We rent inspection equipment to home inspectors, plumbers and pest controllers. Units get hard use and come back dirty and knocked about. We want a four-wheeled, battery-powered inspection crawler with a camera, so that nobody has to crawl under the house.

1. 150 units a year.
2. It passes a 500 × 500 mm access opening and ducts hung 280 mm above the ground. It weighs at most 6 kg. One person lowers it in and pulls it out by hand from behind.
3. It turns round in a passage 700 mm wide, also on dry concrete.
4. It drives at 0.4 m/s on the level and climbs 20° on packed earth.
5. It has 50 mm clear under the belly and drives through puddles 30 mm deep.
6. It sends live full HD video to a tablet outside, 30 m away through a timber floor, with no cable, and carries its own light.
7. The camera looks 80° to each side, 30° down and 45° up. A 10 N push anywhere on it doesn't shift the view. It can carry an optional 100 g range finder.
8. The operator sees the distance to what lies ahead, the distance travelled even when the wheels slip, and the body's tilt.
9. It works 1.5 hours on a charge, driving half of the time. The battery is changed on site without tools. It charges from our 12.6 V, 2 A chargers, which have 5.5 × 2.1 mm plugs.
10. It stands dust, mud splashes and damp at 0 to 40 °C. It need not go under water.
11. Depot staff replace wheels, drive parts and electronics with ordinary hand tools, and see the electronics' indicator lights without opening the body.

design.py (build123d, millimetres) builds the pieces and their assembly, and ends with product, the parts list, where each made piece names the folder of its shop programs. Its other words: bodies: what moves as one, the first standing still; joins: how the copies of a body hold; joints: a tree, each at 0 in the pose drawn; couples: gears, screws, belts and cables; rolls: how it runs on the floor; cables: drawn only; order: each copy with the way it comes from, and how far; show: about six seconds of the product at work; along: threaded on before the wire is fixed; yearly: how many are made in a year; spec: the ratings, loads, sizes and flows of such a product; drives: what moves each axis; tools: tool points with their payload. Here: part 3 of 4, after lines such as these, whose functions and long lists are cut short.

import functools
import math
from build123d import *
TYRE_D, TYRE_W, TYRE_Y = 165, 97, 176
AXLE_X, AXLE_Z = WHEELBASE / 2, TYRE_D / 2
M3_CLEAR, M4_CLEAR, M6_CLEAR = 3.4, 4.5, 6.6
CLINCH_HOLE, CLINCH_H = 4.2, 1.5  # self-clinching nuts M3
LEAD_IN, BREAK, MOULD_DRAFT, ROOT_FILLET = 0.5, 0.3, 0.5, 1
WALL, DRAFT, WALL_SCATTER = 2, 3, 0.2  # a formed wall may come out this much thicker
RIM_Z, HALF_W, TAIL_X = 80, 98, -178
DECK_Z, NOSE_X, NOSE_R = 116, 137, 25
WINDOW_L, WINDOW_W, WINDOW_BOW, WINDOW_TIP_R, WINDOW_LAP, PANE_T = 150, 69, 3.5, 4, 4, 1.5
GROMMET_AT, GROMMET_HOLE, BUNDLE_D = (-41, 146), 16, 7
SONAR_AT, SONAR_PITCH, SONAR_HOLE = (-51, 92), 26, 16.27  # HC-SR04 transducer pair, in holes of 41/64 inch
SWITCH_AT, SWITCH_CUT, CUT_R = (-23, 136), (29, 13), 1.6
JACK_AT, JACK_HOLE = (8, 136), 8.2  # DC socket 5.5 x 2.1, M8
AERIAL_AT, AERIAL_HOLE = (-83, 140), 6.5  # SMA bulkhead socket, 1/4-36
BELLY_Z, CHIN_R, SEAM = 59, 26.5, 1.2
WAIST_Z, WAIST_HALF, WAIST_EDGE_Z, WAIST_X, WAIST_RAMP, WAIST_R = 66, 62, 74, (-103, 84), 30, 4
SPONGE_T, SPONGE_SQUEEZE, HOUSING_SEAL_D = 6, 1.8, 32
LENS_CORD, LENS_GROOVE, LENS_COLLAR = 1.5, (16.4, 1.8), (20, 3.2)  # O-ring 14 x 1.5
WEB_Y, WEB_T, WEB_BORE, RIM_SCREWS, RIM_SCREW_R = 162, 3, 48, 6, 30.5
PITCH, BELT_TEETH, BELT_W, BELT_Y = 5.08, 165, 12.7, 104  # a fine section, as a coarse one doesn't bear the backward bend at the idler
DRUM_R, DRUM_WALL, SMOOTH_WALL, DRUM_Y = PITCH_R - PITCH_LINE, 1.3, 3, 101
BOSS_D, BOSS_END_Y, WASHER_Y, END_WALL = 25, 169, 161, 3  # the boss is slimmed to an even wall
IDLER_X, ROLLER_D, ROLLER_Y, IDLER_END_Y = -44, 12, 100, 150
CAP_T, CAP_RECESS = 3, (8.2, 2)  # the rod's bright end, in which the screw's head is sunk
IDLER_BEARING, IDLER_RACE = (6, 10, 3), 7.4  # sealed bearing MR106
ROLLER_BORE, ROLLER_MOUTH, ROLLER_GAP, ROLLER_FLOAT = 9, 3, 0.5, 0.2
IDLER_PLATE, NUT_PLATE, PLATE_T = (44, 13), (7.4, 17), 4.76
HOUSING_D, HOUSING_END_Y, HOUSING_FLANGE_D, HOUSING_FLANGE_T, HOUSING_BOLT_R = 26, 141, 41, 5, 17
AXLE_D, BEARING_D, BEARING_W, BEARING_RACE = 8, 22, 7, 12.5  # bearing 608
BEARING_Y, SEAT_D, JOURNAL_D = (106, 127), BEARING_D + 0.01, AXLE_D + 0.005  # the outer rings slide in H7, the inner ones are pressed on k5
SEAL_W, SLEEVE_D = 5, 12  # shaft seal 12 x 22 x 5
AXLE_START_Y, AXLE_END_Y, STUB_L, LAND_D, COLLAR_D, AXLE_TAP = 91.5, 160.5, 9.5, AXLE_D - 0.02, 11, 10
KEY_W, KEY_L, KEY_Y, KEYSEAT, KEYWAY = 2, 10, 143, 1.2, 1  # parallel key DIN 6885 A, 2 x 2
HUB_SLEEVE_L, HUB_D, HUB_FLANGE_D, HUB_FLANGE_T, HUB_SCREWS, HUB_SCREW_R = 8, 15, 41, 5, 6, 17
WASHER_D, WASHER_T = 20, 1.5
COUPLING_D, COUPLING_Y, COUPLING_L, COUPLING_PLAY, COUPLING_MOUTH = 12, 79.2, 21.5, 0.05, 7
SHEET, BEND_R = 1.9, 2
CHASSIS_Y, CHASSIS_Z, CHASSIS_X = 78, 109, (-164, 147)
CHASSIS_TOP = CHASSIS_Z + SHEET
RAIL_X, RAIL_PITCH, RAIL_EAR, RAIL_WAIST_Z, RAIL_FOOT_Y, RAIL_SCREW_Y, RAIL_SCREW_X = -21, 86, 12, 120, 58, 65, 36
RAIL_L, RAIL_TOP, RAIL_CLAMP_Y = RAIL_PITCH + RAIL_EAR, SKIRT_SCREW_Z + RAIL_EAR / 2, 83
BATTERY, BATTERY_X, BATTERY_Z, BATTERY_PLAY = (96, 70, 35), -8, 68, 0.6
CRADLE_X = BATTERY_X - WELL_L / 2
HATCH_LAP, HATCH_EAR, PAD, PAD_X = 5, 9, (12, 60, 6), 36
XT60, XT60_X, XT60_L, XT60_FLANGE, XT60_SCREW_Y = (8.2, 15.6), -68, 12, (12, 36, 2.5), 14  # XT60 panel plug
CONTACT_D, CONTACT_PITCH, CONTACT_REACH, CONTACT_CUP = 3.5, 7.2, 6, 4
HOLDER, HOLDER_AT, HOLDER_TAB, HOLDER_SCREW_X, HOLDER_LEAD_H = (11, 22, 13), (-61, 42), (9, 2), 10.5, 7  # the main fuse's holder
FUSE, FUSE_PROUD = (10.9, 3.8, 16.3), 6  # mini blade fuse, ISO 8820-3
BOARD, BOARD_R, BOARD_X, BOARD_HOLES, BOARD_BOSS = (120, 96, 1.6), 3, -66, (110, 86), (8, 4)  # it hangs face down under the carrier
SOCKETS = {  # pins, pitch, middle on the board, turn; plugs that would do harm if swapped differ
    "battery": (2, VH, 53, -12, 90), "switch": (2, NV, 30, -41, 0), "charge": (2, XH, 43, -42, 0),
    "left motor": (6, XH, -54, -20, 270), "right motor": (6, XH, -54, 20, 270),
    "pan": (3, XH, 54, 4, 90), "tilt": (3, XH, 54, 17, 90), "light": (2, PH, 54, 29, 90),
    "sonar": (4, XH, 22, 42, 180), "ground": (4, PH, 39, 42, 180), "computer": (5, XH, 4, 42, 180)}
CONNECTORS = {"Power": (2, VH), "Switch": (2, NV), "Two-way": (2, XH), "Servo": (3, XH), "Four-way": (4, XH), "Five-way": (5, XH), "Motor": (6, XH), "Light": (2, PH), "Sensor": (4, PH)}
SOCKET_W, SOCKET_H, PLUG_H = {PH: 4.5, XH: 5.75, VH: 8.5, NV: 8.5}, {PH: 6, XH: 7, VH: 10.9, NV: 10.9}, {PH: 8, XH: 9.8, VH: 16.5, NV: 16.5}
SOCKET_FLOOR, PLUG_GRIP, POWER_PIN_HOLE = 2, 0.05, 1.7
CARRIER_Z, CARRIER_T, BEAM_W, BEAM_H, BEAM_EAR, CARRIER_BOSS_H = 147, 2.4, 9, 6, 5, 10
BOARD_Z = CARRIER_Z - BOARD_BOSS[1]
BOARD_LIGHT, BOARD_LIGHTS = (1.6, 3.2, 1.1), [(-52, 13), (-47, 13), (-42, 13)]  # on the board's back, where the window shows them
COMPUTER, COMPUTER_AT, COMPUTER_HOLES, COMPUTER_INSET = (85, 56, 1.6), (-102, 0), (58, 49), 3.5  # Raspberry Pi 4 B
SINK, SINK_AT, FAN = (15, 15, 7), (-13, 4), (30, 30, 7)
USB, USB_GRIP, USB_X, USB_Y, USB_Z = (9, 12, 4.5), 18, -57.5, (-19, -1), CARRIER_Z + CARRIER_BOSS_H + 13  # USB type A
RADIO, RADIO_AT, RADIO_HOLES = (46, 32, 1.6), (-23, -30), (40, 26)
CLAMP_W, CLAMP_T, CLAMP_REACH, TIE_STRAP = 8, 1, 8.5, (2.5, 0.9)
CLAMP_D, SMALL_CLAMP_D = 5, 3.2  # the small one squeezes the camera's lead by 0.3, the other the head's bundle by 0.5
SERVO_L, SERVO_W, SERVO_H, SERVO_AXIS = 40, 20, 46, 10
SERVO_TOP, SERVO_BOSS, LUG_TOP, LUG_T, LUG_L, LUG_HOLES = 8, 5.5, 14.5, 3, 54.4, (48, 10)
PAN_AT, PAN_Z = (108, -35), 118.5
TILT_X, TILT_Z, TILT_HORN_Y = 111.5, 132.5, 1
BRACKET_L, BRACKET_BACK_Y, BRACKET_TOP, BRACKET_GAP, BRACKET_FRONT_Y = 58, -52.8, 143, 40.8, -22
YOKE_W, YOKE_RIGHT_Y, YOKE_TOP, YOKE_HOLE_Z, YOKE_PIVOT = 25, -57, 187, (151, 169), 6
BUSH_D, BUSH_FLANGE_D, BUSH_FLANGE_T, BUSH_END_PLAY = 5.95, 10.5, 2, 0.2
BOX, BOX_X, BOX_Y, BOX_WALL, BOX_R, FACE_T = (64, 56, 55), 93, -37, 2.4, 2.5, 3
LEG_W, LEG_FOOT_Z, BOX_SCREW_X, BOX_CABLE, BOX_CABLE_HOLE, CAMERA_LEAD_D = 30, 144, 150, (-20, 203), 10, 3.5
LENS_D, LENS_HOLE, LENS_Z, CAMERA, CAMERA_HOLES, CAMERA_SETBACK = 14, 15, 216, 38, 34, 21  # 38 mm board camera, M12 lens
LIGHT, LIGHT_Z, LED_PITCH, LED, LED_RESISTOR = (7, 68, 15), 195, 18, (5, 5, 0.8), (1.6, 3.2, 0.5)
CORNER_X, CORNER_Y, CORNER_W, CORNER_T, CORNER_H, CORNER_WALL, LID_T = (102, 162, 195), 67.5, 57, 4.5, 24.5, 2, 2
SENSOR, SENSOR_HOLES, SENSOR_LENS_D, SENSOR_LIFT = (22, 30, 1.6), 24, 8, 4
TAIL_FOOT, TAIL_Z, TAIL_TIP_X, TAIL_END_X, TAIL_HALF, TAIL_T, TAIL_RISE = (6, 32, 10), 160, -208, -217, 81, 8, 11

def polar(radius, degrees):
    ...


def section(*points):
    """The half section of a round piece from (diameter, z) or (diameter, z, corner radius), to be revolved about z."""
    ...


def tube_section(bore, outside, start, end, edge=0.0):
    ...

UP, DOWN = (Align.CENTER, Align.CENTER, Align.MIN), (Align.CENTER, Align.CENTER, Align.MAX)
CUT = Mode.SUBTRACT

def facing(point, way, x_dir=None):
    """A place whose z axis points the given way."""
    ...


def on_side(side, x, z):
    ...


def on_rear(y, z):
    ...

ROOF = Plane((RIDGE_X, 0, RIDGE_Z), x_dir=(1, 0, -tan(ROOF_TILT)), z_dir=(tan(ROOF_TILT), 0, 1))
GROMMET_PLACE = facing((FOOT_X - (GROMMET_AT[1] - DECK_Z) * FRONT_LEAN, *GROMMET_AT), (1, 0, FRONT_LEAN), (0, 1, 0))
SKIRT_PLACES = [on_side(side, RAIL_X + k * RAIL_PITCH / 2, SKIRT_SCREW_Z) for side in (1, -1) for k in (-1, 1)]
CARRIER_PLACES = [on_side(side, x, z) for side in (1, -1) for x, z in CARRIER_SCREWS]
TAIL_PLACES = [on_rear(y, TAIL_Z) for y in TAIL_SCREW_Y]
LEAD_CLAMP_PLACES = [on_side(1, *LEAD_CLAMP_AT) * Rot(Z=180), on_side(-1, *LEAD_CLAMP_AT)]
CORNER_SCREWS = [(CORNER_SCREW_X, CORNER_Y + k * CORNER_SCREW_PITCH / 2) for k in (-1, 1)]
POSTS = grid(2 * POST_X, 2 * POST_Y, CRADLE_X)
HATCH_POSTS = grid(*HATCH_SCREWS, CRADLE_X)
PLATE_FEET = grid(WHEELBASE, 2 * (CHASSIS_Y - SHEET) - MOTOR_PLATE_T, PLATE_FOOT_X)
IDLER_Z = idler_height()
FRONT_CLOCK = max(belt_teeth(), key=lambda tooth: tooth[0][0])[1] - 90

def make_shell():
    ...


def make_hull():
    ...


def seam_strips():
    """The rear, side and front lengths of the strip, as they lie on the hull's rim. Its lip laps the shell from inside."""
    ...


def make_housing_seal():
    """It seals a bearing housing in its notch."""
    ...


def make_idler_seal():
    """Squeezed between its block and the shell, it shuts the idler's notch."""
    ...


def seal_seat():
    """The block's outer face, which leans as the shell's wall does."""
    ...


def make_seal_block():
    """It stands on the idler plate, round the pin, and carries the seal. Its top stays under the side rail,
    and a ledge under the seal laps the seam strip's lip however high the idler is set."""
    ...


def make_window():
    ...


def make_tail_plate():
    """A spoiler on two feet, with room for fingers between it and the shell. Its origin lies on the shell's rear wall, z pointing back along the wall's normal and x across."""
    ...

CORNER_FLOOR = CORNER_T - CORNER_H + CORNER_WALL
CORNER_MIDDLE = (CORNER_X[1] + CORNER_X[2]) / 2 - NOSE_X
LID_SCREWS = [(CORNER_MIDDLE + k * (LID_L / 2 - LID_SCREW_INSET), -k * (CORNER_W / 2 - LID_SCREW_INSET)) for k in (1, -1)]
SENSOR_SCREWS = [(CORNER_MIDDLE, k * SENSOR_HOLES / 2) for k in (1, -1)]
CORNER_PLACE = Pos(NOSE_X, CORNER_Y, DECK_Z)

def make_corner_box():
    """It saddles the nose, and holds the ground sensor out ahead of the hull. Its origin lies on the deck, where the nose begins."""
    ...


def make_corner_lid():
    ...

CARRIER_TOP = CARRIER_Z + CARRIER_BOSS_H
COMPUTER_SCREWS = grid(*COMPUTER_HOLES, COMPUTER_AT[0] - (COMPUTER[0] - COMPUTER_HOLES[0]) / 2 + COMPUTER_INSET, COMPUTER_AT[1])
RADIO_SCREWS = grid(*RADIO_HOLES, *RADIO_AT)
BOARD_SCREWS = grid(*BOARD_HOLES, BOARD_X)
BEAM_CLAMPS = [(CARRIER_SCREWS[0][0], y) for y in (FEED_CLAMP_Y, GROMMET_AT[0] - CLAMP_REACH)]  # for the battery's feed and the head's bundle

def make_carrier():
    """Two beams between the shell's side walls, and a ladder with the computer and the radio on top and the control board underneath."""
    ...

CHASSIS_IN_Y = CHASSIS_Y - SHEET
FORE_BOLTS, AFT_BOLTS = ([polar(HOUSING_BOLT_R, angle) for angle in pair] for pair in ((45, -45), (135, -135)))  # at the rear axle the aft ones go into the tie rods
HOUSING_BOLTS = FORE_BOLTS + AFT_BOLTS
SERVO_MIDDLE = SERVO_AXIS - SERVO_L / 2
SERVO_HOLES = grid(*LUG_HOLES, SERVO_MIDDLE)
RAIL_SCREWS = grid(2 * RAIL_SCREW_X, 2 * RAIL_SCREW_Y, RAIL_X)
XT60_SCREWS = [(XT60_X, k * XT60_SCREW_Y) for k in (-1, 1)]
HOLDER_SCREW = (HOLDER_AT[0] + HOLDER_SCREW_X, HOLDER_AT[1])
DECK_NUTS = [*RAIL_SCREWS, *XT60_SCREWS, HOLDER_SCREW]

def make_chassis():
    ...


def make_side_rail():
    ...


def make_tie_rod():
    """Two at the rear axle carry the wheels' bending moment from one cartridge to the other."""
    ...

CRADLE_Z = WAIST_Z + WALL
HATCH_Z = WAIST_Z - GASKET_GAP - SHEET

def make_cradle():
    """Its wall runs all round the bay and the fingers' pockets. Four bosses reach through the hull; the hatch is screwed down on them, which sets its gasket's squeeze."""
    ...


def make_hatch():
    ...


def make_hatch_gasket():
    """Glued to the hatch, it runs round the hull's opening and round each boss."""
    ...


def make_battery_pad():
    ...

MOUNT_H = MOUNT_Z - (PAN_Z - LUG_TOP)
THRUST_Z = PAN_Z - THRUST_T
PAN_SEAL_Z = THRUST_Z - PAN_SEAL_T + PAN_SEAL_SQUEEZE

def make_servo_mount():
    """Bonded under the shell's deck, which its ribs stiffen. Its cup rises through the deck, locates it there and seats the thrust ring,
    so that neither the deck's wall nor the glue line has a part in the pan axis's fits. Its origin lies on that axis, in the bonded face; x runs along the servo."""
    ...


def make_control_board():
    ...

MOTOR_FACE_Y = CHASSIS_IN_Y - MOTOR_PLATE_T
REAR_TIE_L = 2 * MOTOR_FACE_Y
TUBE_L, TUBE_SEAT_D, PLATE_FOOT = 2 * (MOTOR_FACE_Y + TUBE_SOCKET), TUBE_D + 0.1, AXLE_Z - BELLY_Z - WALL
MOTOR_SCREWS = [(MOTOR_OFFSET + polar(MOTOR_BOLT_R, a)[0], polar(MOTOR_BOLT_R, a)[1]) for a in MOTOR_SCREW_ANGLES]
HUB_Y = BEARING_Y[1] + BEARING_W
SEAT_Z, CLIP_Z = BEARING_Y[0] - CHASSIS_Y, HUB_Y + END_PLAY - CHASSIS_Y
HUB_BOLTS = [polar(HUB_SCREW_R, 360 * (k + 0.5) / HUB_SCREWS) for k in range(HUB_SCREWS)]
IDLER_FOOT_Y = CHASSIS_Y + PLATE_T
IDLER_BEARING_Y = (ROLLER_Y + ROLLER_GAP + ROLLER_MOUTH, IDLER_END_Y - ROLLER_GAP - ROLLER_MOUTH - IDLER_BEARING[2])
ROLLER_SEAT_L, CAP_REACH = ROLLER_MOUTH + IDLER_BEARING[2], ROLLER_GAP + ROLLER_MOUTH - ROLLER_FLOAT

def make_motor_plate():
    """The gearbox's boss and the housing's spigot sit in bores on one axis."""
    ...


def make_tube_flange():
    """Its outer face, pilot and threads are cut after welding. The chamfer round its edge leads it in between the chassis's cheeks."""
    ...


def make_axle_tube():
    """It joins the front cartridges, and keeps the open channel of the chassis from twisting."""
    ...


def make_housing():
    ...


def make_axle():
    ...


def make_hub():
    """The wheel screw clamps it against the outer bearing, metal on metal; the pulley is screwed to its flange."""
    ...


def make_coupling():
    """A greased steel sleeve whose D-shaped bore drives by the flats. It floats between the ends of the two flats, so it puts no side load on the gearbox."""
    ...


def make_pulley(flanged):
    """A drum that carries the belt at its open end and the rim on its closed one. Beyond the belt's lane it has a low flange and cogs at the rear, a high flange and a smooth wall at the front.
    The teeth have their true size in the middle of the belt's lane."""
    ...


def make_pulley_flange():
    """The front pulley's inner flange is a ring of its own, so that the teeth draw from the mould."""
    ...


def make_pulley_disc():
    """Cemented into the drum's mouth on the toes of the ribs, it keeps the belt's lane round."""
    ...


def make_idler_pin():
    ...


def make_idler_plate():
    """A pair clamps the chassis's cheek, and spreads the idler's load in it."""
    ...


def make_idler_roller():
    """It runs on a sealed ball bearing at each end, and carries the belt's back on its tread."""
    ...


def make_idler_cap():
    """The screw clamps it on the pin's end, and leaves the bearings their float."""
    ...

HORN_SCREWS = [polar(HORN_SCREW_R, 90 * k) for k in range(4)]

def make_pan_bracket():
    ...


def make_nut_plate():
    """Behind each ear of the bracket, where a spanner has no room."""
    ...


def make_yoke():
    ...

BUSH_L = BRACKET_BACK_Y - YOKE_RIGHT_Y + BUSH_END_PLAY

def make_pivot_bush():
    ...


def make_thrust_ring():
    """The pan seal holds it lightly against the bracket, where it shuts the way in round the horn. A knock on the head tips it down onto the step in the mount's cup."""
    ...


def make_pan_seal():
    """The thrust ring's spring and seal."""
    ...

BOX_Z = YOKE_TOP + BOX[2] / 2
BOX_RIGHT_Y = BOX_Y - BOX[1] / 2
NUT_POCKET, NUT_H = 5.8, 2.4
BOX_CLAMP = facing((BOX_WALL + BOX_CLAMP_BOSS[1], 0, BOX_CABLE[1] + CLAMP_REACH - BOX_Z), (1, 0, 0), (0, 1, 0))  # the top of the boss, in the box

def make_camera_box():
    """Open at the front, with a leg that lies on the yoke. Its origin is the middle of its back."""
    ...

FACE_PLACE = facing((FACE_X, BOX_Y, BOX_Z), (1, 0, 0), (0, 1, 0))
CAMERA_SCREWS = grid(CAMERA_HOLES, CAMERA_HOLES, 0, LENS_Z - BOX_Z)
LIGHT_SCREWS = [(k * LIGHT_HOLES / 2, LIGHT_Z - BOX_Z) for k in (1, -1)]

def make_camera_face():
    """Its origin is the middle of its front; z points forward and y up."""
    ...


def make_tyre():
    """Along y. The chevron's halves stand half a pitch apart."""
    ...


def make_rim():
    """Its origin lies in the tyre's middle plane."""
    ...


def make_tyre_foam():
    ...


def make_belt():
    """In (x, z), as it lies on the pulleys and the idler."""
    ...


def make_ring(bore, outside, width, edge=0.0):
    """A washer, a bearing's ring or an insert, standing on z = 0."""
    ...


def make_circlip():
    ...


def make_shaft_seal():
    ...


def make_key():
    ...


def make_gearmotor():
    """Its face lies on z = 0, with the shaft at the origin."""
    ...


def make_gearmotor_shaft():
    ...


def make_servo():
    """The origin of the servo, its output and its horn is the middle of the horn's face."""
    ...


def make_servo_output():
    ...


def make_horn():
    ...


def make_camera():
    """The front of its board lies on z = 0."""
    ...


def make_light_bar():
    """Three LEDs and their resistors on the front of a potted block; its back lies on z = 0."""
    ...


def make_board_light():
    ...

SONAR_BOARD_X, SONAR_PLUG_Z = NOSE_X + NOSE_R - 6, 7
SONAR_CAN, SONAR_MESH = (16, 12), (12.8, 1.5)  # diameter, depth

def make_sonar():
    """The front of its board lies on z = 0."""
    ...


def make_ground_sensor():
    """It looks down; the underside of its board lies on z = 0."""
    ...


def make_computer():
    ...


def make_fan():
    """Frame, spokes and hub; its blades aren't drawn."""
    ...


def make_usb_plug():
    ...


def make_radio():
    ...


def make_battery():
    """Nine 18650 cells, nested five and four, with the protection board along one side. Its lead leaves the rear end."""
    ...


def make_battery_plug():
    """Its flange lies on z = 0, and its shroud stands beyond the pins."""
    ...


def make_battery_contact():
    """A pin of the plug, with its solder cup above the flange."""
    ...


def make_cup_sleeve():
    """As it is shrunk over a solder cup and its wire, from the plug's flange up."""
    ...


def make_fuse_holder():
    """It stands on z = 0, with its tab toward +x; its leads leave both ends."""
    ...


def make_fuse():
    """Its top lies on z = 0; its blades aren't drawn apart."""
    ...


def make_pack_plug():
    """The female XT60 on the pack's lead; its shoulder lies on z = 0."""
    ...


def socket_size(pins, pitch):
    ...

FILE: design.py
def plug_outline(pins, pitch, grip=0.0):
    """With a rib on one side that keys it."""
    length, width = socket_size(pins, pitch)
    with BuildSketch() as outline:
        Rectangle(length - 1.7 + grip, width - 1.7 + grip)
        with Locations((0, width / 4)):
            Rectangle(1.5, width / 2)
    return outline.sketch


def make_socket(pins, pitch):
    with BuildPart() as socket:
        Box(*socket_size(pins, pitch), SOCKET_H[pitch], align=UP)
        with BuildSketch(Plane.XY.offset(SOCKET_FLOOR)):
            add(plug_outline(pins, pitch))
        extrude(amount=SOCKET_H[pitch], mode=CUT)
    return socket.part


def make_plug(pins, pitch):
    with BuildPart() as plug:
        with BuildSketch(Plane.XY.offset(SOCKET_FLOOR)):
            add(plug_outline(pins, pitch, PLUG_GRIP))
        extrude(amount=PLUG_H[pitch] - SOCKET_FLOOR)
    return plug.part


def make_switch():
    """The panel's face lies on z = 0; a sprung barb at each end holds it there."""
    length, width, grip = SWITCH_CUT[0] - 0.2, SWITCH_CUT[1] - 0.3, WALL + WALL_SCATTER
    with BuildPart() as switch:
        with BuildSketch():
            RectangleRounded(35, 18, 1)
        extrude(amount=1.5)
        with BuildSketch():
            RectangleRounded(length - 5, width, CUT_R)
        extrude(amount=-16)
        with BuildSketch(Plane.XZ):
            Polygon((-10, 1.5), (10, 1.5), (10, 2.2), (3, 5), (-10, 2.6), align=None)
            for k in (1, -1):
                x = length / 2
                Polygon(*[(k * u, v) for u, v in ((x - 3, -14), (x - 0.4, -14), (x + 0.6, -grip), (x, -grip), (x, -0.5), (x - 0.9, -0.5), (x - 1.2, -12.5), (x - 3, -12.5))][::k], align=None)
        extrude(amount=4.5, both=True)
        with Locations((0, 0, -16)), GridLocations(10, 0, 2, 1):
            Box(0.8, 6.3, 8, align=DOWN)
    return switch.part


def make_jack():
    with BuildPart() as jack:
        revolve(section((0, -13), (6.5, -13), (6.5, -8), (8, -8), (8, 0), (10, 0), (10, 2), (5.7, 2), (5.7, -7), (2, -7), (2, 1), (0, 1)))
    return jack.part


def make_aerial_socket():
    """Its hexagon bears on the inside of the wall, at z = 0."""
    with BuildPart() as socket:
        with BuildSketch():
            RegularPolygon(4, 6, major_radius=False)
        extrude(amount=-2.5)
        revolve(section((0, -9), (3.5, -9), (3.5, 0), (6.35, 0), (6.35, 14), (4.6, 14), (4.6, 12), (0, 12)))
    return socket.part


def make_grommet(bore, hole, wall):
    """The wall's outside lies on z = 0. It is split, and goes round the leads after their plugs have passed the hole."""
    lip = hole + 2
    with BuildPart() as grommet:
        revolve(section((bore, -wall - 1.5), (lip - 1, -wall - 1.5), (lip, -wall), (hole, -wall), (hole, 0), (lip, 0), (lip - 0.6, 1), (bore, 1)))
        Box(0.1, lip, 4 * wall, align=(Align.CENTER, Align.MAX, Align.CENTER), mode=CUT)
    return grommet.part


CLIP_BASE, CLIP_WALL, CLIP_ROOM = 10, 1, BUNDLE_D


def make_cable_clip():
    """Its sticky base lies on z = 0, and the leads run along x."""
    with BuildPart() as clip:
        Box(CLIP_BASE, CLIP_BASE, CLIP_WALL, align=UP)
        with BuildSketch(Plane.YZ):
            with Locations((0, CLIP_WALL + CLIP_ROOM / 2)):
                RectangleRounded(CLIP_ROOM + 2 * CLIP_WALL, CLIP_ROOM + 2 * CLIP_WALL, CLIP_WALL)
                Rectangle(CLIP_ROOM, CLIP_ROOM, mode=CUT)
            with Locations((CLIP_ROOM / 2, 1.5 * CLIP_WALL)):
                Rectangle(3 * CLIP_WALL, CLIP_WALL, mode=CUT)
        extrude(amount=2, both=True)
    return clip.part


def clamp_eye(bore=CLAMP_D):
    return Pos(0, CLAMP_REACH, -bore / 2 - CLAMP_T - LEAD_IN)


def make_lead_clamp(bore):
    """A P-clip. Its tab lies under z = 0, and the lead runs along x."""
    with BuildPart() as clamp:
        with BuildSketch(Plane.YZ):
            Polygon((-CLAMP_W / 2, 0), (-CLAMP_W / 2, -2 * CLAMP_T), (CLAMP_REACH, -2 * CLAMP_T), (CLAMP_REACH, 0), align=None)
            with Locations((CLAMP_REACH, clamp_eye(bore).position.Z)):
                Circle(bore / 2 + CLAMP_T)
                Circle(bore / 2, mode=CUT)
        extrude(amount=CLAMP_W / 2, both=True)
        Hole(M3_CLEAR / 2)
    return clamp.part


def make_cable_tie(bundle):
    """Round a bundle that runs along z."""
    width, thick = TIE_STRAP
    with BuildPart() as tie:
        Cylinder(bundle / 2 + thick, width)
        with Locations((0, -bundle / 2)):
            Box(4.5, 3.5, 4, align=(Align.CENTER, Align.MAX, Align.CENTER))
        Hole(bundle / 2)
    return tie.part


HEADS = {  # head diameter, head height, key
    "ISO4762": {3: (5.5, 3, 2.5)}, "ISO4017": {6: (10, 4, 0)}, "ISO7380": {3: (5.7, 1.65, 2), 4: (7.6, 2.2, 2.5)},
    "ISO10642": {3: (6.72, 1.86, 2)}, "ISO7045": {3: (5.6, 2.4, 0), 4: (8, 3.1, 0)},
    "TAPPING": {2.2: (4.2, 1.8, 0), 2.9: (5.5, 2.4, 0)}, "ISO7050": {2.2: (4.2, 1, 0), 2.9: (5.5, 1.3, 0)},
    "ISO7380-2": {3: (5.2, 1.65, 2)}, "DIN653": {4: (16, 3.5, 0)}}


def make_screw(standard, d, length):
    head, high, key = HEADS[standard][d]
    sunk, pointed = standard in ("ISO10642", "ISO7050"), standard in ("TAPPING", "ISO7050")
    tip = [(0, -length), (0.2 * d, -length), (d, 0.8 * d - length)] if pointed else [(0, -length), (0.76 * d, -length), (d, 0.12 * d - length)]
    top = 0 if sunk else high
    with BuildPart() as screw:
        if sunk:
            revolve(section(*tip, (d, -high), (head, 0), (0, 0)))
        else:
            revolve(section(*tip, (d, 0), (0, 0)))
        if standard == "ISO4017":
            with BuildSketch():
                RegularPolygon(head / 2, 6, major_radius=False)
            extrude(amount=high)
        elif top:
            Cylinder(head / 2, high, align=UP)
            fillet(screw.edges().sort_by(Axis.Z)[-1], {"ISO4762": 0.1, "DIN653": 0.15, "ISO7380": 0.85, "ISO7380-2": 0.85}.get(standard, 0.55) * high)
        if standard == "ISO7380-2":  # its collar
            Cylinder(1.15 * d, 0.7, align=UP)
        if standard not in ("DIN653", "ISO4017"):
            with BuildSketch(Plane.XY.offset(top)):
                if key:
                    RegularPolygon(key / 2, 6, major_radius=False)
                else:
                    Rectangle(0.5 * head, 0.2 * d)
                    Rectangle(0.2 * d, 0.5 * head)
            extrude(amount=-0.55 * (high or d), mode=CUT)
    return screw.part


def make_nut(d, across, high, collar=0.0):
    with BuildPart() as nut:
        with BuildSketch():
            RegularPolygon(across / 2, 6, major_radius=False)
        extrude(amount=high)
        if collar:
            Cylinder(0.47 * across, high + collar, align=UP)
        Hole(d / 2)
    return nut.part


def make_clinch_nut():
    with BuildPart() as nut:
        revolve(section((3, -0.9), (CLINCH_HOLE, -0.9), (CLINCH_HOLE, 0), (6.3, 0), (6.3, CLINCH_H), (3, CLINCH_H)))
    return nut.part


def make_insert(d, length):
    with BuildPart() as insert:
        revolve(tube_section(d, d + 1, -length, 0))
    return insert.part


# ================================================================ Places in the assembly
WHEELS = [(1, 1), (1, -1), (-1, 1), (-1, -1)]  # front left, front right, rear left, rear right
FLIP, PROUD = Rot(X=180), Pos(Z=WALL_SCATTER)
TURNING, LEVEL = (FRONT_CLOCK, 90), (0, 0)  # what turns stands as the belt's teeth set it; the gearmotors lie ahead of their shafts


def stations(y, clocks=(90, 90)):
    """A place on each wheel's axis, z pointing outboard; x is turned so far up from forward, at the front and at the rear."""
    ways = [polar(1, clocks[end < 0]) for end, _ in WHEELS]
    return [facing((end * AXLE_X, side * y, AXLE_Z), (0, side, 0), (c, 0, s)) for (end, side), (c, s) in zip(WHEELS, ways)]


def across(x, y, z):
    """A place on the left and on the right, z pointing outboard."""
    return [facing((x, side * y, z), (0, side, 0), (1, 0, 0)) for side in (1, -1)]


def flange_holes(end, pair):
    """Upper left, upper right, lower left and lower right, on the flanges of one axle."""
    return [place for x, z in pair for place in across(end * AXLE_X + x, CHASSIS_Y + HOUSING_FLANGE_T, AXLE_Z + z)]


def at(points, z=0.0):
    return [Pos(x, y, z) for x, y in points]


def within(places, inner):
    return [place * spot for place in places for spot in inner]


PAN = Pos(*PAN_AT, PAN_Z)
PAN_SERVO, PAN_HORN = PAN * Rot(Z=-90), PAN * Rot(Z=45)
TILT = facing((TILT_X, TILT_HORN_Y, TILT_Z), (0, 1, 0), (1, 0, 0))
PIVOT = facing((TILT_X, BRACKET_BACK_Y, TILT_Z), (0, -1, 0), (1, 0, 0))
LEG_BOLTS = [facing((TILT_X, YOKE_RIGHT_Y + SHEET, z), (0, 1, 0), (1, 0, 0)) for z in YOKE_HOLE_Z]
SWITCH_PLACE, JACK_PLACE, AERIAL_PLACE = on_side(-1, *SWITCH_AT) * PROUD, on_side(-1, *JACK_AT), on_rear(*AERIAL_AT)
BOARD_PLACE = Pos(BOARD_X, 0, BOARD_Z) * FLIP
SONAR_PLACE = facing((SONAR_BOARD_X, *SONAR_AT), (1, 0, 0), (0, 1, 0))
FAN_PLACE = Pos(*COMPUTER_AT, CARRIER_TOP + COMPUTER[2]) * Pos(*SINK_AT, SINK[2])
PLUG_PLACE = Pos(XT60_X, 0, CHASSIS_TOP)
SEAL_BLOCK_PLACES = [place * Rot(Z=turn) for place, turn in zip(across(IDLER_X, IDLER_FOOT_Y, IDLER_Z), (180, 0))]
BOX_GROMMET_PLACE = facing((BOX_X, *BOX_CABLE), (-1, 0, 0))
CLIP_PLACES = [*[Pos(66, y, DECK_Z - WALL) * FLIP for y in (-47, 47)], Pos(95, -13, TILT_Z + SERVO_W / 2)]  # under the deck, and on the tilt servo
HOLDER_PLACE = Pos(*HOLDER_AT, CHASSIS_TOP)
CONTACT_PLACES = [PLUG_PLACE * Pos(Y=k * CONTACT_PITCH / 2) for k in (1, -1)]
# P-clips grip the battery's feed on the left rail and on the carrier, the head's bundle on the carrier, and the camera's lead in its box
RAIL_CLAMP_PLACE = Pos(RAIL_X, RAIL_CLAMP_Y, CHASSIS_TOP + SHEET) * FLIP
FEED_CLAMP_PLACE, BUNDLE_CLAMP_PLACE = (Pos(*point, CARRIER_Z) * Rot(Z=turn) for point, turn in zip(BEAM_CLAMPS, (90, 0)))
CAMERA_CLAMP_PLACE = Pos(BOX_X, BOX_Y, BOX_Z) * BOX_CLAMP * FLIP
GRIP_PLACES = [RAIL_CLAMP_PLACE, FEED_CLAMP_PLACE, BUNDLE_CLAMP_PLACE, CAMERA_CLAMP_PLACE]
SENSOR_PLACE = CORNER_PLACE * Pos(CORNER_MIDDLE, 0, CORNER_FLOOR + SENSOR_LIFT)


def along_bundle(point, way):
    """A place on the head's leads: they run along -z toward the body, and x lies level."""
    return facing(point, Vector(way) * -1, Vector(way).cross(Vector(0, 0, 1)))


LOOP_PLACES = [along_bundle(*stop) for stop in (((72, 20, 124), (-1, 0, 0)), ((58, 5, 127), (-0.1, -1, 0.4)), ((54, -24, 143), (-0.3, -1, 0.5)))]
TIE_PLACES = [GROMMET_PLACE * Pos(Z=6), LOOP_PLACES[1], LOOP_PLACES[2]]
TURRET_TIE_PLACE = along_bundle((118, -16, 147), (-1, 0.2, 0)) * Rot(Z=180)  # it gathers the leads of tilt servo and light
BEHIND_CLAMP = Pos(X=-CLAMP_W / 2 - 2.2) * Rot(Y=90) * Rot(Z=90)  # a tie here stops a pull that the clip's grip would let slip
STOP_TIE_PLACE, CAMERA_TIE_PLACE = BUNDLE_CLAMP_PLACE * clamp_eye() * BEHIND_CLAMP, CAMERA_CLAMP_PLACE * clamp_eye(SMALL_CLAMP_D) * BEHIND_CLAMP


def socket_places(pins, pitch):
    return [BOARD_PLACE * Pos(x, y, BOARD[2]) * Rot(Z=turn) for n, p, x, y, turn in SOCKETS.values() if (n, p) == (pins, pitch)]


if __name__ == "__main__":
    screw = functools.cache(make_screw)
    tyre, foam, rim, belt, rail, pad = make_tyre(), make_tyre_foam(), make_rim(), make_belt(), make_side_rail(), make_battery_pad()
    rear_tie, tube_flange, clip, clamp, cable_tie = make_tie_rod(), make_tube_flange(), make_cable_clip(), make_lead_clamp(CLAMP_D), make_cable_tie(BUNDLE_D)
    front_pulley, rear_pulley, flange, disc = make_pulley(True), make_pulley(False), make_pulley_flange(), make_pulley_disc()
    idler_pin, roller, idler_seal, seal_block, housing_seal = make_idler_pin(), make_idler_roller(), make_idler_seal(), make_seal_block(), make_housing_seal()
    housing, axle, key, hub, circlip, seal = make_housing(), make_axle(), make_key(), make_hub(), make_circlip(), make_shaft_seal()
    rear_strip, side_strip, front_strip = seam_strips()
    outer_ring, inner_ring = make_ring(BEARING_RACE + 0.1, BEARING_D, BEARING_W, 0.3), make_ring(AXLE_D, BEARING_RACE, BEARING_W)
    idler_outer_ring, idler_inner_ring = make_ring(IDLER_RACE + 0.1, *IDLER_BEARING[1:], 0.15), make_ring(IDLER_BEARING[0], IDLER_RACE, IDLER_BEARING[2])
    idler_cap, cup_sleeve, lead_tie = make_idler_cap(), make_cup_sleeve(), make_cable_tie(CAMERA_LEAD_D)
    wheel_washer, idler_plate, nut_plate, mesh = make_ring(4.3, WASHER_D, WASHER_T), make_idler_plate(), make_nut_plate(), make_ring(0, SONAR_MESH[0], SONAR_MESH[1] / 2)
    motor, motor_shaft, motor_plate, coupling = make_gearmotor(), make_gearmotor_shaft(), make_motor_plate(), make_coupling()
    servo, servo_output, horn, usb_plug = make_servo(), make_servo_output(), make_horn(), make_usb_plug()
    nut, lock_nut = make_nut(3, 5.5, NUT_H), make_nut(3, 5.5, NUT_H, 1.6)
    clinch_nut, contact, board_light = make_clinch_nut(), make_battery_contact(), make_board_light()
    insert_m3, insert_m4 = make_insert(3, 4), make_insert(4, 6)
    socket, plug = functools.cache(make_socket), functools.cache(make_plug)
    tyres = [Pos(end * AXLE_X, side * TYRE_Y, AXLE_Z) for end, side in WHEELS]
    bearings = [place * Pos(Z=y) for place in stations(0) for y in BEARING_Y]
    idler_bearings = [place * Pos(Z=y) for place in across(IDLER_X, 0, IDLER_Z) for y in IDLER_BEARING_Y]
    rim_bolts = at([polar(RIM_SCREW_R, 360 * k / RIM_SCREWS) for k in range(RIM_SCREWS)])
    assembly = Compound(children=[
        make_chassis(),  # Chassis-1
        make_shell(),  # Shell-1
        make_hull(),  # Hull-1
        rear_strip,  # Rear seam strip-1
        *[Rot(Z=turn) * side_strip for turn in (0, 180)],  # Side seam strip
        front_strip,  # Front seam strip-1
        *[place * FLIP * screw("ISO7380", 3, 8) for place in at(PLATE_FEET, BELLY_Z)],  # Belly screw
        ROOF.location * Pos(Z=-WALL - PANE_T) * make_window(),  # Window-1
        on_rear(0, TAIL_Z) * PROUD * make_tail_plate(),  # Tail plate-1
        *[place * PROUD * FLIP * insert_m3 for place in TAIL_PLACES],  # Insert M3
        *[place * Pos(Z=-WALL) * FLIP * screw("ISO7380", 3, 6) for place in TAIL_PLACES],  # Tail screw
        *[Pos(RAIL_X, 0, CHASSIS_TOP) * Rot(Z=turn) * rail for turn in (0, 180)],  # Side rail
        *[place * screw("ISO7380", 3, 6) for place in at(RAIL_SCREWS, CHASSIS_TOP + SHEET)],  # Rail screw
        *[place * FLIP * clinch_nut for place in at(DECK_NUTS, CHASSIS_Z)],  # Chassis nut
        *[place * Pos(Z=-WALL - SHEET) * FLIP * clinch_nut for place in SKIRT_PLACES],  # Rail nut
        RAIL_CLAMP_PLACE * Pos(Z=SHEET) * clinch_nut,  # Grip nut-1
        *[place * PROUD * screw("ISO7380", 3, 6) for place in SKIRT_PLACES],  # Shell screw
        facing((AXLE_X, -TUBE_L / 2, AXLE_Z), (0, 1, 0)) * make_axle_tube(),  # Axle tube-1
        *[place * tube_flange for place in stations(MOTOR_FACE_Y, LEVEL)[:2]],  # Tube flange
        *[facing((x - AXLE_X, -REAR_TIE_L / 2, AXLE_Z + z), (0, 1, 0)) * rear_tie for x, z in AFT_BOLTS],  # Rear tie rod
        *[place * screw("ISO4762", 3, 20) for place in flange_holes(-1, AFT_BOLTS)],  # Rear tie screw
        # wheel cartridges
        *[place * housing for place in stations(CHASSIS_Y)],  # Bearing housing
        *[place * screw("ISO4762", 3, 12) for place in flange_holes(1, HOUSING_BOLTS) + flange_holes(-1, FORE_BOLTS)],  # Housing screw
        *[place * housing_seal for place in stations(HALF_W - (WALL + SPONGE_T) / 2)],  # Housing seal
        *[place * outer_ring for place in bearings],  # Bearing outer ring
        *[place * inner_ring for place in bearings],  # Bearing inner ring
        *[place * axle for place in stations(AXLE_START_Y, TURNING)],  # Axle
        *[place * key for place in stations(KEY_Y, TURNING)],  # Axle key
        *[place * circlip for place in stations(CHASSIS_Y + CLIP_Z)],  # Circlip
        *[place * seal for place in stations(HOUSING_END_Y - SEAL_W)],  # Shaft seal
        *[place * Rot(Z=180) * hub for place in stations(HUB_Y, TURNING)],  # Wheel hub
        # motors
        *[place * motor for place in stations(MOTOR_FACE_Y, LEVEL)[2:]],  # Gearmotor
        *[place * motor_shaft for place in stations(MOTOR_FACE_Y)[2:]],  # Gearmotor shaft
        *[place * motor_plate for place in stations(MOTOR_FACE_Y, LEVEL)[2:]],  # Motor plate
        *[place * screw("ISO10642", 3, 10) for place in within(stations(CHASSIS_IN_Y, LEVEL)[2:], at(MOTOR_SCREWS))],  # Motor screw
        *[place * coupling for place in stations(COUPLING_Y)[2:]],  # Coupling
        # belts and wheels
        *[place * front_pulley for place in stations(DRUM_Y, TURNING)[:2]],  # Front pulley
        *[place * flange for place in stations(DRUM_Y)[:2]],  # Pulley flange
        *[place * rear_pulley for place in stations(DRUM_Y, TURNING)[2:]],  # Rear pulley
        *[place * disc for place in stations(DRUM_Y)],  # Pulley disc
        *[place * screw("ISO7380-2", 3, 8) for place in within(stations(WEB_Y, TURNING), at(HUB_BOLTS))],  # Hub screw
        *[place * wheel_washer for place in stations(WASHER_Y)],  # Wheel washer
        *[place * screw("ISO7045", 4, 10) for place in stations(WASHER_Y + WASHER_T)],  # Wheel screw
        *[Pos(Y=side * (BELT_Y + BELT_W / 2)) * belt for side in (1, -1)],  # Belt
        *[place * idler_pin for place in across(IDLER_X, IDLER_FOOT_Y, IDLER_Z)],  # Idler pin
        *[place * idler_plate for y in (CHASSIS_Y, CHASSIS_IN_Y - PLATE_T) for place in across(IDLER_X, y, IDLER_Z)],  # Idler plate
        *[place * FLIP * screw("ISO4017", 6, 20) for place in across(IDLER_X, CHASSIS_IN_Y - PLATE_T, IDLER_Z)],  # Idler clamp screw
        *[place * seal_block for place in SEAL_BLOCK_PLACES],  # Seal block
        *[place * seal_seat() * idler_seal for place in SEAL_BLOCK_PLACES],  # Idler seal

        *[place * roller for place in across(IDLER_X, ROLLER_Y + ROLLER_GAP, IDLER_Z)],  # Idler roller
        *[place * idler_outer_ring for place in idler_bearings],  # Idler bearing outer ring
        *[place * idler_inner_ring for place in idler_bearings],  # Idler bearing inner ring
        *[place * idler_cap for place in across(IDLER_X, IDLER_END_Y - CAP_REACH, IDLER_Z)],  # Idler cap
        *[place * screw("ISO7045", 4, 10) for place in across(IDLER_X, IDLER_END_Y + CAP_T - CAP_RECESS[1], IDLER_Z)],  # Idler end screw
        *[place * rim for place in stations(TYRE_Y, TURNING)],  # Rim
        *[place * screw("TAPPING", 2.9, 9.5) for place in within(stations(WEB_Y + WEB_T, TURNING), rim_bolts)],  # Rim screw
        *[place * tyre for place in tyres],  # Tyre
        *[place * foam for place in stations(TYRE_Y)],  # Tyre foam
        # battery bay
        Pos(CRADLE_X, 0, CRADLE_Z) * make_cradle(),  # Battery cradle-1
        *[place * insert_m3 for place in at(POSTS, CHASSIS_Z) + within(at(POSTS, CRADLE_Z), [FLIP])],  # Insert M3
        *[place * FLIP * insert_m4 for place in at(HATCH_POSTS, HATCH_Z + SHEET)],  # Insert M4
        *[place * screw("ISO7380", 3, 6) for place in at(POSTS, CHASSIS_TOP)],  # Cradle screw
        *[place * FLIP * screw("ISO7380", 3, 6) for place in at(POSTS, WAIST_Z)],  # Hull screw
        Pos(BATTERY_X, 0, BATTERY_Z) * make_battery(),  # Battery-1
        PLUG_PLACE * Pos(Z=-XT60_L) * make_pack_plug(),  # Pack plug-1
        PLUG_PLACE * make_battery_plug(),  # Battery plug-1
        *[place * contact for place in CONTACT_PLACES],  # Battery contact
        *[place * Pos(Z=XT60_FLANGE[2]) * cup_sleeve for place in CONTACT_PLACES],  # Cup sleeve
        *[place * screw("ISO7380", 3, 6) for place in at(XT60_SCREWS, CHASSIS_TOP + XT60_FLANGE[2])],  # Plug screw
        HOLDER_PLACE * make_fuse_holder(),  # Fuse holder-1
        HOLDER_PLACE * Pos(Z=HOLDER[2] + FUSE_PROUD) * make_fuse(),  # Main fuse-1
        Pos(*HOLDER_SCREW, CHASSIS_TOP + HOLDER_TAB[1]) * screw("ISO7380", 3, 6),  # Holder screw-1
        Pos(CRADLE_X, 0, HATCH_Z) * make_hatch(),  # Hatch-1
        Pos(CRADLE_X, 0, HATCH_Z + SHEET) * make_hatch_gasket(),  # Hatch gasket-1
        *[Pos(BATTERY_X + k * PAD_X, 0, HATCH_Z + SHEET) * pad for k in (1, -1)],  # Battery pad
        *[place * FLIP * screw("DIN653", 4, 10) for place in at(HATCH_POSTS, HATCH_Z)],  # Thumb screw
        # electrics
        *[place * FLIP * insert_m3 for place in at(BOARD_SCREWS, BOARD_Z)],  # Insert M3
        BOARD_PLACE * make_control_board(),  # Control board-1
        *[place * board_light for place in at(BOARD_LIGHTS, BOARD_Z)],  # Board light
        *[place * FLIP * screw("ISO7045", 3, 6) for place in at(BOARD_SCREWS, BOARD_Z - BOARD[2])],  # Board screw
        *[place * socket(*CONNECTORS["Power"]) for place in socket_places(*CONNECTORS["Power"])],  # Power socket
        *[place * plug(*CONNECTORS["Power"]) for place in socket_places(*CONNECTORS["Power"])],  # Power plug
        *[place * socket(*CONNECTORS["Switch"]) for place in socket_places(*CONNECTORS["Switch"])],  # Switch socket
        *[place * plug(*CONNECTORS["Switch"]) for place in socket_places(*CONNECTORS["Switch"])],  # Switch plug
        *[place * socket(*CONNECTORS["Two-way"]) for place in socket_places(*CONNECTORS["Two-way"])],  # Two-way socket
        *[place * plug(*CONNECTORS["Two-way"]) for place in socket_places(*CONNECTORS["Two-way"])],  # Two-way plug
        *[place * socket(*CONNECTORS["Servo"]) for place in socket_places(*CONNECTORS["Servo"])],  # Servo socket
        *[place * plug(*CONNECTORS["Servo"]) for place in socket_places(*CONNECTORS["Servo"])],  # Servo plug
        *[place * socket(*CONNECTORS["Four-way"]) for place in socket_places(*CONNECTORS["Four-way"])],  # Four-way socket
        *[place * plug(*CONNECTORS["Four-way"]) for place in socket_places(*CONNECTORS["Four-way"])],  # Four-way plug
        *[place * socket(*CONNECTORS["Five-way"]) for place in socket_places(*CONNECTORS["Five-way"])],  # Five-way socket
        *[place * plug(*CONNECTORS["Five-way"]) for place in socket_places(*CONNECTORS["Five-way"])],  # Five-way plug
        *[place * socket(*CONNECTORS["Motor"]) for place in socket_places(*CONNECTORS["Motor"])],  # Motor socket
        *[place * plug(*CONNECTORS["Motor"]) for place in socket_places(*CONNECTORS["Motor"])],  # Motor plug
        *[place * socket(*CONNECTORS["Light"]) for place in socket_places(*CONNECTORS["Light"])],  # Light socket
        *[place * plug(*CONNECTORS["Light"]) for place in socket_places(*CONNECTORS["Light"])],  # Light plug
        *[place * socket(*CONNECTORS["Sensor"]) for place in socket_places(*CONNECTORS["Sensor"])],  # Sensor socket
        *[place * plug(*CONNECTORS["Sensor"]) for place in socket_places(*CONNECTORS["Sensor"])],  # Sensor plug
        Pos(Z=CARRIER_Z) * make_carrier(),  # Carrier-1
        *[place * Pos(Z=-WALL) * insert_m4 for place in CARRIER_PLACES],  # Insert M4
        *[place * PROUD * screw("ISO7380", 4, 8) for place in CARRIER_PLACES],  # Carrier screw
        Pos(*COMPUTER_AT, CARRIER_TOP) * make_computer(),  # Computer-1
        FAN_PLACE * make_fan(),  # Fan-1
        Pos(*RADIO_AT, CARRIER_TOP) * make_radio(),  # Radio-1
        *[place * screw("TAPPING", 2.2, 6.5) for place in at(COMPUTER_SCREWS + RADIO_SCREWS, CARRIER_TOP + COMPUTER[2])],  # Module screw
        *[Pos(USB_X, y, USB_Z) * usb_plug for y in USB_Y],  # USB plug
        SWITCH_PLACE * make_switch(),  # Rocker switch-1
        JACK_PLACE * PROUD * make_jack(),  # Charging socket-1
        JACK_PLACE * Pos(Z=-WALL) * FLIP * make_nut(8, 13, 4),  # Charging socket nut-1
        AERIAL_PLACE * Pos(Z=-WALL) * make_aerial_socket(),  # Aerial socket-1
        AERIAL_PLACE * PROUD * make_nut(6.35, 8, 2),  # Aerial nut-1
        GROMMET_PLACE * make_grommet(BUNDLE_D, GROMMET_HOLE, WALL),  # Grommet-1
        *[place * clip for place in CLIP_PLACES],  # Cable clip
        *[place * cable_tie for place in TIE_PLACES],  # Cable tie
        STOP_TIE_PLACE * make_cable_tie(CLAMP_D),  # Stop tie-1
        *[place * lead_tie for place in (TURRET_TIE_PLACE, CAMERA_TIE_PLACE)],  # Lead tie
        *[place * Pos(Z=-WALL) * clamp for place in LEAD_CLAMP_PLACES],  # Lead clamp
        *[place * PROUD * screw("ISO7380", 3, 10) for place in LEAD_CLAMP_PLACES],  # Clamp screw
        *[place * Pos(Z=-WALL - 2 * CLAMP_T) * FLIP * lock_nut for place in LEAD_CLAMP_PLACES],  # Clamp nut
        *[place * clamp for place in GRIP_PLACES[:3]],  # Lead clamp
        CAMERA_CLAMP_PLACE * make_lead_clamp(SMALL_CLAMP_D),  # Camera clamp-1
        *[place * Pos(Z=-2 * CLAMP_T) * FLIP * screw("ISO7380", 3, 6) for place in GRIP_PLACES],  # Grip screw
        SONAR_PLACE * make_sonar(),  # Ultrasonic sensor-1
        *[SONAR_PLACE * Pos(k * SONAR_PITCH / 2, 0, SONAR_CAN[1] - SONAR_MESH[1]) * mesh for k in (-1, 1)],  # Sensor mesh
        # corner box
        CORNER_PLACE * make_corner_box(),  # Corner box-1
        CORNER_PLACE * Pos(Z=CORNER_T - LID_T) * make_corner_lid(),  # Corner lid-1
        *[CORNER_PLACE * place * screw("ISO7050", 2.2, 6.5) for place in at(LID_SCREWS, CORNER_T - 0.05)],  # Lid screw
        *[place * screw("ISO10642", 3, 12) for place in at(CORNER_SCREWS, DECK_Z + CORNER_T - 0.04)],  # Corner screw
        *[place * FLIP * lock_nut for place in at(CORNER_SCREWS, DECK_Z - WALL)],  # Corner nut
        SENSOR_PLACE * make_ground_sensor(),  # Ground sensor-1
        *[CORNER_PLACE * place * screw("TAPPING", 2.2, 6.5) for place in at(SENSOR_SCREWS, CORNER_FLOOR + SENSOR_LIFT + SENSOR[2])],  # Sensor screw
        # head
        *[place * servo for place in (PAN_SERVO, TILT)],  # Servo
        *[place * servo_output for place in (PAN_HORN, TILT)],  # Servo output
        *[place * horn for place in (PAN_HORN, TILT)],  # Servo horn
        *[place * screw("ISO7380", 3, 6) for place in (PAN, TILT)],  # Spline screw
        PAN_SERVO * Pos(Z=MOUNT_H - LUG_TOP) * make_servo_mount(),  # Servo mount-1
        *[PAN_SERVO * place * FLIP * insert_m3 for place in at(SERVO_HOLES, -LUG_TOP)],  # Insert M3
        *[PAN_SERVO * place * FLIP * screw("ISO7380", 3, 8) for place in at(SERVO_HOLES, -LUG_TOP - LUG_T)],  # Pan servo screw
        Pos(*PAN_AT, PAN_SEAL_Z) * make_pan_seal(),  # Pan seal-1
        Pos(*PAN_AT, THRUST_Z) * make_thrust_ring(),  # Thrust ring-1
        PAN * make_pan_bracket(),  # Pan bracket-1
        *[place * screw("ISO7380", 3, 5) for place in within([PAN_HORN, TILT], at(HORN_SCREWS, SHEET))],  # Horn screw
        *[TILT * place * screw("ISO7380", 3, 10) for place in at(SERVO_HOLES, -LUG_TOP)],  # Tilt servo screw
        *[TILT * Pos(SERVO_MIDDLE + k * LUG_HOLES[0] / 2, 0, -LUG_TOP - LUG_T - SHEET - PLATE_T) * nut_plate for k in (-1, 1)],  # Nut plate
        PIVOT * Pos(Z=-SHEET) * FLIP * clinch_nut,  # Pivot nut-1
        PIVOT * make_pivot_bush(),  # Pivot bush-1
        PIVOT * Pos(Z=BUSH_L + BUSH_FLANGE_T) * screw("ISO7380", 3, 10),  # Pivot screw-1
        Pos(TILT_X, 0, TILT_Z) * make_yoke(),  # Tilt yoke-1
        Pos(BOX_X, BOX_Y, BOX_Z) * make_camera_box(),  # Camera box-1
        BOX_GROMMET_PLACE * make_grommet(CAMERA_LEAD_D, BOX_CABLE_HOLE, BOX_WALL),  # Camera grommet-1
        *[place * screw("ISO7380", 3, 10) for place in LEG_BOLTS],  # Leg screw
        *[place * Pos(Z=BOX_RIGHT_Y - YOKE_RIGHT_Y - SHEET) * nut for place in LEG_BOLTS],  # Leg nut
        FACE_PLACE * make_camera_face(),  # Camera face-1
        Pos(BOX_SCREW_X, BOX_Y, YOKE_TOP + BOX[2] - 0.05) * screw("ISO7050", 2.9, 9.5),  # Face screw-1
        FACE_PLACE * Pos(0, LENS_Z - BOX_Z, -FACE_T - LENS_GROOVE[1] / 2) * Torus((LENS_D + LENS_CORD) / 2, LENS_CORD / 2),  # Lens seal-1
        FACE_PLACE * Pos(0, LENS_Z - BOX_Z, -CAMERA_SETBACK) * make_camera(),  # Camera-1
        *[FACE_PLACE * place * FLIP * screw("TAPPING", 2.2, 6.5) for place in at(CAMERA_SCREWS, -CAMERA_SETBACK - 1.6)],  # Camera screw
        FACE_PLACE * Pos(Y=LIGHT_Z - BOX_Z) * make_light_bar(),  # Light bar-1
        *[FACE_PLACE * place * screw("TAPPING", 2.2, 13) for place in at(LIGHT_SCREWS, LIGHT[0])],  # Light screw
        *[place * FLIP * insert_m3 for place in GRIP_PLACES[1:]],  # Insert M3
    ])


# ================================================================ Product
def n(name, *numbers):
    return [f"{name}-{k}" for k in numbers]


def first(name, count, start=1):
    return n(name, *range(start, start + count))


def put(copies, way, travel, **more):
    return {"put": [copies] if isinstance(copies, str) else copies, "from": list(way), "travel": travel, **more}


def group(name, base, *steps):
    return {"group": name, "steps": [{"put": [base] if isinstance(base, str) else base}, *steps]}


def normal(place, sign=1):
    return tuple(sign * Plane(place).z_dir)


XP, XM, YP, YM, ZP, ZM = (1, 0, 0), (-1, 0, 0), (0, 1, 0), (0, -1, 0), (0, 0, 1), (0, 0, -1)
WHEEL_NAMES = ["left front wheel", "right front wheel", "left rear wheel", "right rear wheel"]
PLUGS = [(kind, len(socket_places(*size))) for kind, size in CONNECTORS.items()]


def hub_screws(k):
    return first("Hub screw", HUB_SCREWS, HUB_SCREWS * (k - 1) + 1)


def wheel_body(k):
    own = [f"{name}-{k}" for name in ("Axle", "Axle key", "Wheel hub", "Wheel washer", "Wheel screw", "Pulley disc", "Rim", "Tyre", "Tyre foam")]
    own += first("Bearing inner ring", 2, 2 * k - 1) + hub_screws(k) + first("Rim screw", RIM_SCREWS, RIM_SCREWS * (k - 1) + 1)
    return own + (n("Front pulley", k) + n("Pulley flange", k) if k < 3 else [f"{name}-{k - 2}" for name in ("Rear pulley", "Gearmotor shaft", "Coupling")])


def cartridge_steps(k):
    """A cartridge is built aside and bolted on. At the rear its motor goes in first, and the axle is turned until the sleeve finds the shaft's flat."""
    side, m = WHEELS[k - 1][1], k - 2
    out, back, radial = (0, side, 0), (0, -side, 0), tuple(Plane(stations(0, TURNING)[k - 1]).x_dir * -1)
    rings = lambda i: [f"Bearing outer ring-{i}", f"Bearing inner ring-{i}"]
    steps = [group(f"axle {k}", f"Axle-{k}", put(rings(2 * k - 1), back, 25), put(rings(2 * k), out, 40), put(f"Axle key-{k}", radial, 5)),
             group(f"cartridge {k}", f"Bearing housing-{k}", put(f"@axle {k}", out, 55), put(f"Circlip-{k}", out, 35), put(f"Shaft seal-{k}", out, 30), *[put(f"Coupling-{m}", back, 30)] * (m > 0))]
    if m > 0:
        steps += [group(f"motor {m}", [f"Gearmotor-{m}", f"Gearmotor shaft-{m}"], put(f"Motor plate-{m}", out, 30), put(first("Motor screw", 4, 4 * m - 3), out, 20)),
                  {"put": [f"@motor {m}"], "path": [[0, -16 * side, 0], [40, 0, 0], [0, 0, -60]]}]
    screws = n("Housing screw", m + 8, m + 10) if m > 0 else n("Housing screw", *range(k, 9, 2))
    return steps + [put(f"@cartridge {k}", out, 35), put(screws, out, 90)]


def hub_steps(k):
    out = (0, WHEELS[k - 1][1], 0)
    return [put(f"Housing seal-{k}", out, 70), put(f"Wheel hub-{k}", out, 35), put(f"Wheel washer-{k}", out, 10), put(f"Wheel screw-{k}", out, 15)]


def side_steps(m, side):
    """Hubs, pulleys, belt, idler and wheels of one side."""
    out, back = (0, side, 0), (0, -side, 0)
    rings = lambda i: [f"Idler bearing outer ring-{i}", f"Idler bearing inner ring-{i}"]
    steps = [*hub_steps(m), *hub_steps(m + 2),
             group(f"pulley {m}", f"Front pulley-{m}", put(f"Pulley flange-{m}", back, 10), put(f"Pulley disc-{m}", back, 10)),
             group(f"pulley {m + 2}", f"Rear pulley-{m}", put(f"Pulley disc-{m + 2}", back, 10)),
             put(f"@pulley {m}", out, 70), put(f"@pulley {m + 2}", out, 70), put(hub_screws(m) + hub_screws(m + 2), out, 20),
             {"put": [f"Belt-{m}"], "in_place": "wound"},  # an endless belt, slipped over the pulleys while the idler is off
             put(f"Idler plate-{m}", out, 10), put(f"Idler pin-{m}", out, 85), put(f"Idler plate-{m + 2}", back, 10), put(f"Idler clamp screw-{m}", back, 22),
             put(f"Seal block-{m}", out, 70), put(f"Idler seal-{m}", out, 70),
             group(f"roller {m}", f"Idler roller-{m}", put(rings(2 * m - 1), back, 10), put(rings(2 * m), out, 10)),
             put(f"@roller {m}", out, 60), put(f"Idler cap-{m}", out, 10), put(f"Idler end screw-{m}", out, 20)]
    for k in (m, m + 2):
        steps += [group(f"tyre {k}", f"Tyre-{k}", put(f"Tyre foam-{k}", out, 100)),
                  group(f"wheel {k}", f"Rim-{k}", put(f"@tyre {k}", out, 100)), put(f"@wheel {k}", out, 50),
                  put(first("Rim screw", RIM_SCREWS, RIM_SCREWS * (k - 1) + 1), out, 75)]
    return steps


LEFT, RIGHT, BACK = normal(on_side(1, 0, 0)), normal(on_side(-1, 0, 0)), normal(AERIAL_PLACE)
INWARD = lambda way: tuple(-v for v in way)
ORDER = [
    {"put": ["Chassis-1"]}, put(first("Chassis nut", len(DECK_NUTS)), ZM, 10), *cartridge_steps(3), *cartridge_steps(4),
    put(first("Rear tie rod", 2), XM, 25), put(n("Rear tie screw", 1, 3), YP, 100), put(n("Rear tie screw", 2, 4), YM, 100),
    group("axle tube", "Axle tube-1", put("Tube flange-1", YP, 10), put("Tube flange-2", YM, 10)), put("@axle tube", ZM, 50), *cartridge_steps(1), *cartridge_steps(2),
    group("cradle", "Battery cradle-1", put(first("Insert M3", 4, 5), ZP, 10), put(first("Insert M3", 4, 9) + first("Insert M4", 4), ZM, 10)),
    put("@cradle", ZM, 55), put(first("Cradle screw", 4), ZP, 12), put(["Battery plug-1", *first("Battery contact", 2)], ZP, 30), put(first("Plug screw", 2), ZP, 15),
    put(first("Cup sleeve", 2), ZP, 10), put("Fuse holder-1", ZP, 10), put("Holder screw-1", ZP, 10), put("Main fuse-1", ZP, 15),
    group("left rail", "Side rail-1", put(first("Rail nut", 2), INWARD(LEFT), 8), put("Grip nut-1", ZM, 8)), group("right rail", "Side rail-2", put(first("Rail nut", 2, 3), INWARD(RIGHT), 8)),
    put("@left rail", ZP, 20), put("@right rail", ZP, 20), put(first("Rail screw", 4), ZP, 25), put("Lead clamp-3", ZP, 10), put("Grip screw-1", ZP, 10),
    *side_steps(1, 1), *side_steps(2, -1),
    group("board", "Control board-1", put([copy for kind, count in PLUGS for copy in first(f"{kind} socket", count)], ZM, 10),
          put(first("Board light", len(BOARD_LIGHTS)), ZP, 10)),
    group("carrier", "Carrier-1", put(first("Insert M3", 4, 13) + n("Insert M3", 21, 22), ZM, 10), put(n("Insert M4", 5, 6), LEFT, 10), put(n("Insert M4", 7, 8), RIGHT, 10),
          put(["Computer-1", "Radio-1"], ZP, 20), put(first("Module screw", 8), ZP, 25), put("Fan-1", ZP, 15), put(first("USB plug", 2), XP, 12),
          put("@board", ZM, 20), put(first("Board screw", 4), ZM, 15)),
    group("tail", "Tail plate-1", put(first("Insert M3", 4), INWARD(BACK), 8)),
    group("mount", "Servo mount-1", put(first("Insert M3", 4, 17), ZM, 8)), group("bracket", "Pan bracket-1", put("Pivot nut-1", YP, 8)),
    group("face", "Camera face-1", put("Lens seal-1", XM, 25), put("Camera-1", XM, 25), put(first("Camera screw", 4), XM, 10), put("Light bar-1", XP, 10), put(first("Light screw", 2), XP, 20)),
    group("camera", "Tilt yoke-1", put("Camera box-1", YM, 10), put(first("Leg nut", 2), YM, 8), put(first("Leg screw", 2), YP, 14),
          put("Insert M3-23", XP, 8), put("Camera grommet-1", XM, 8), put("Camera clamp-1", XP, 50), put("Grip screw-4", XP, 50), {"put": ["Lead tie-2"], "in_place": "tied"},
          put("@face", XP, 35), put("Face screw-1", ZP, 15)),
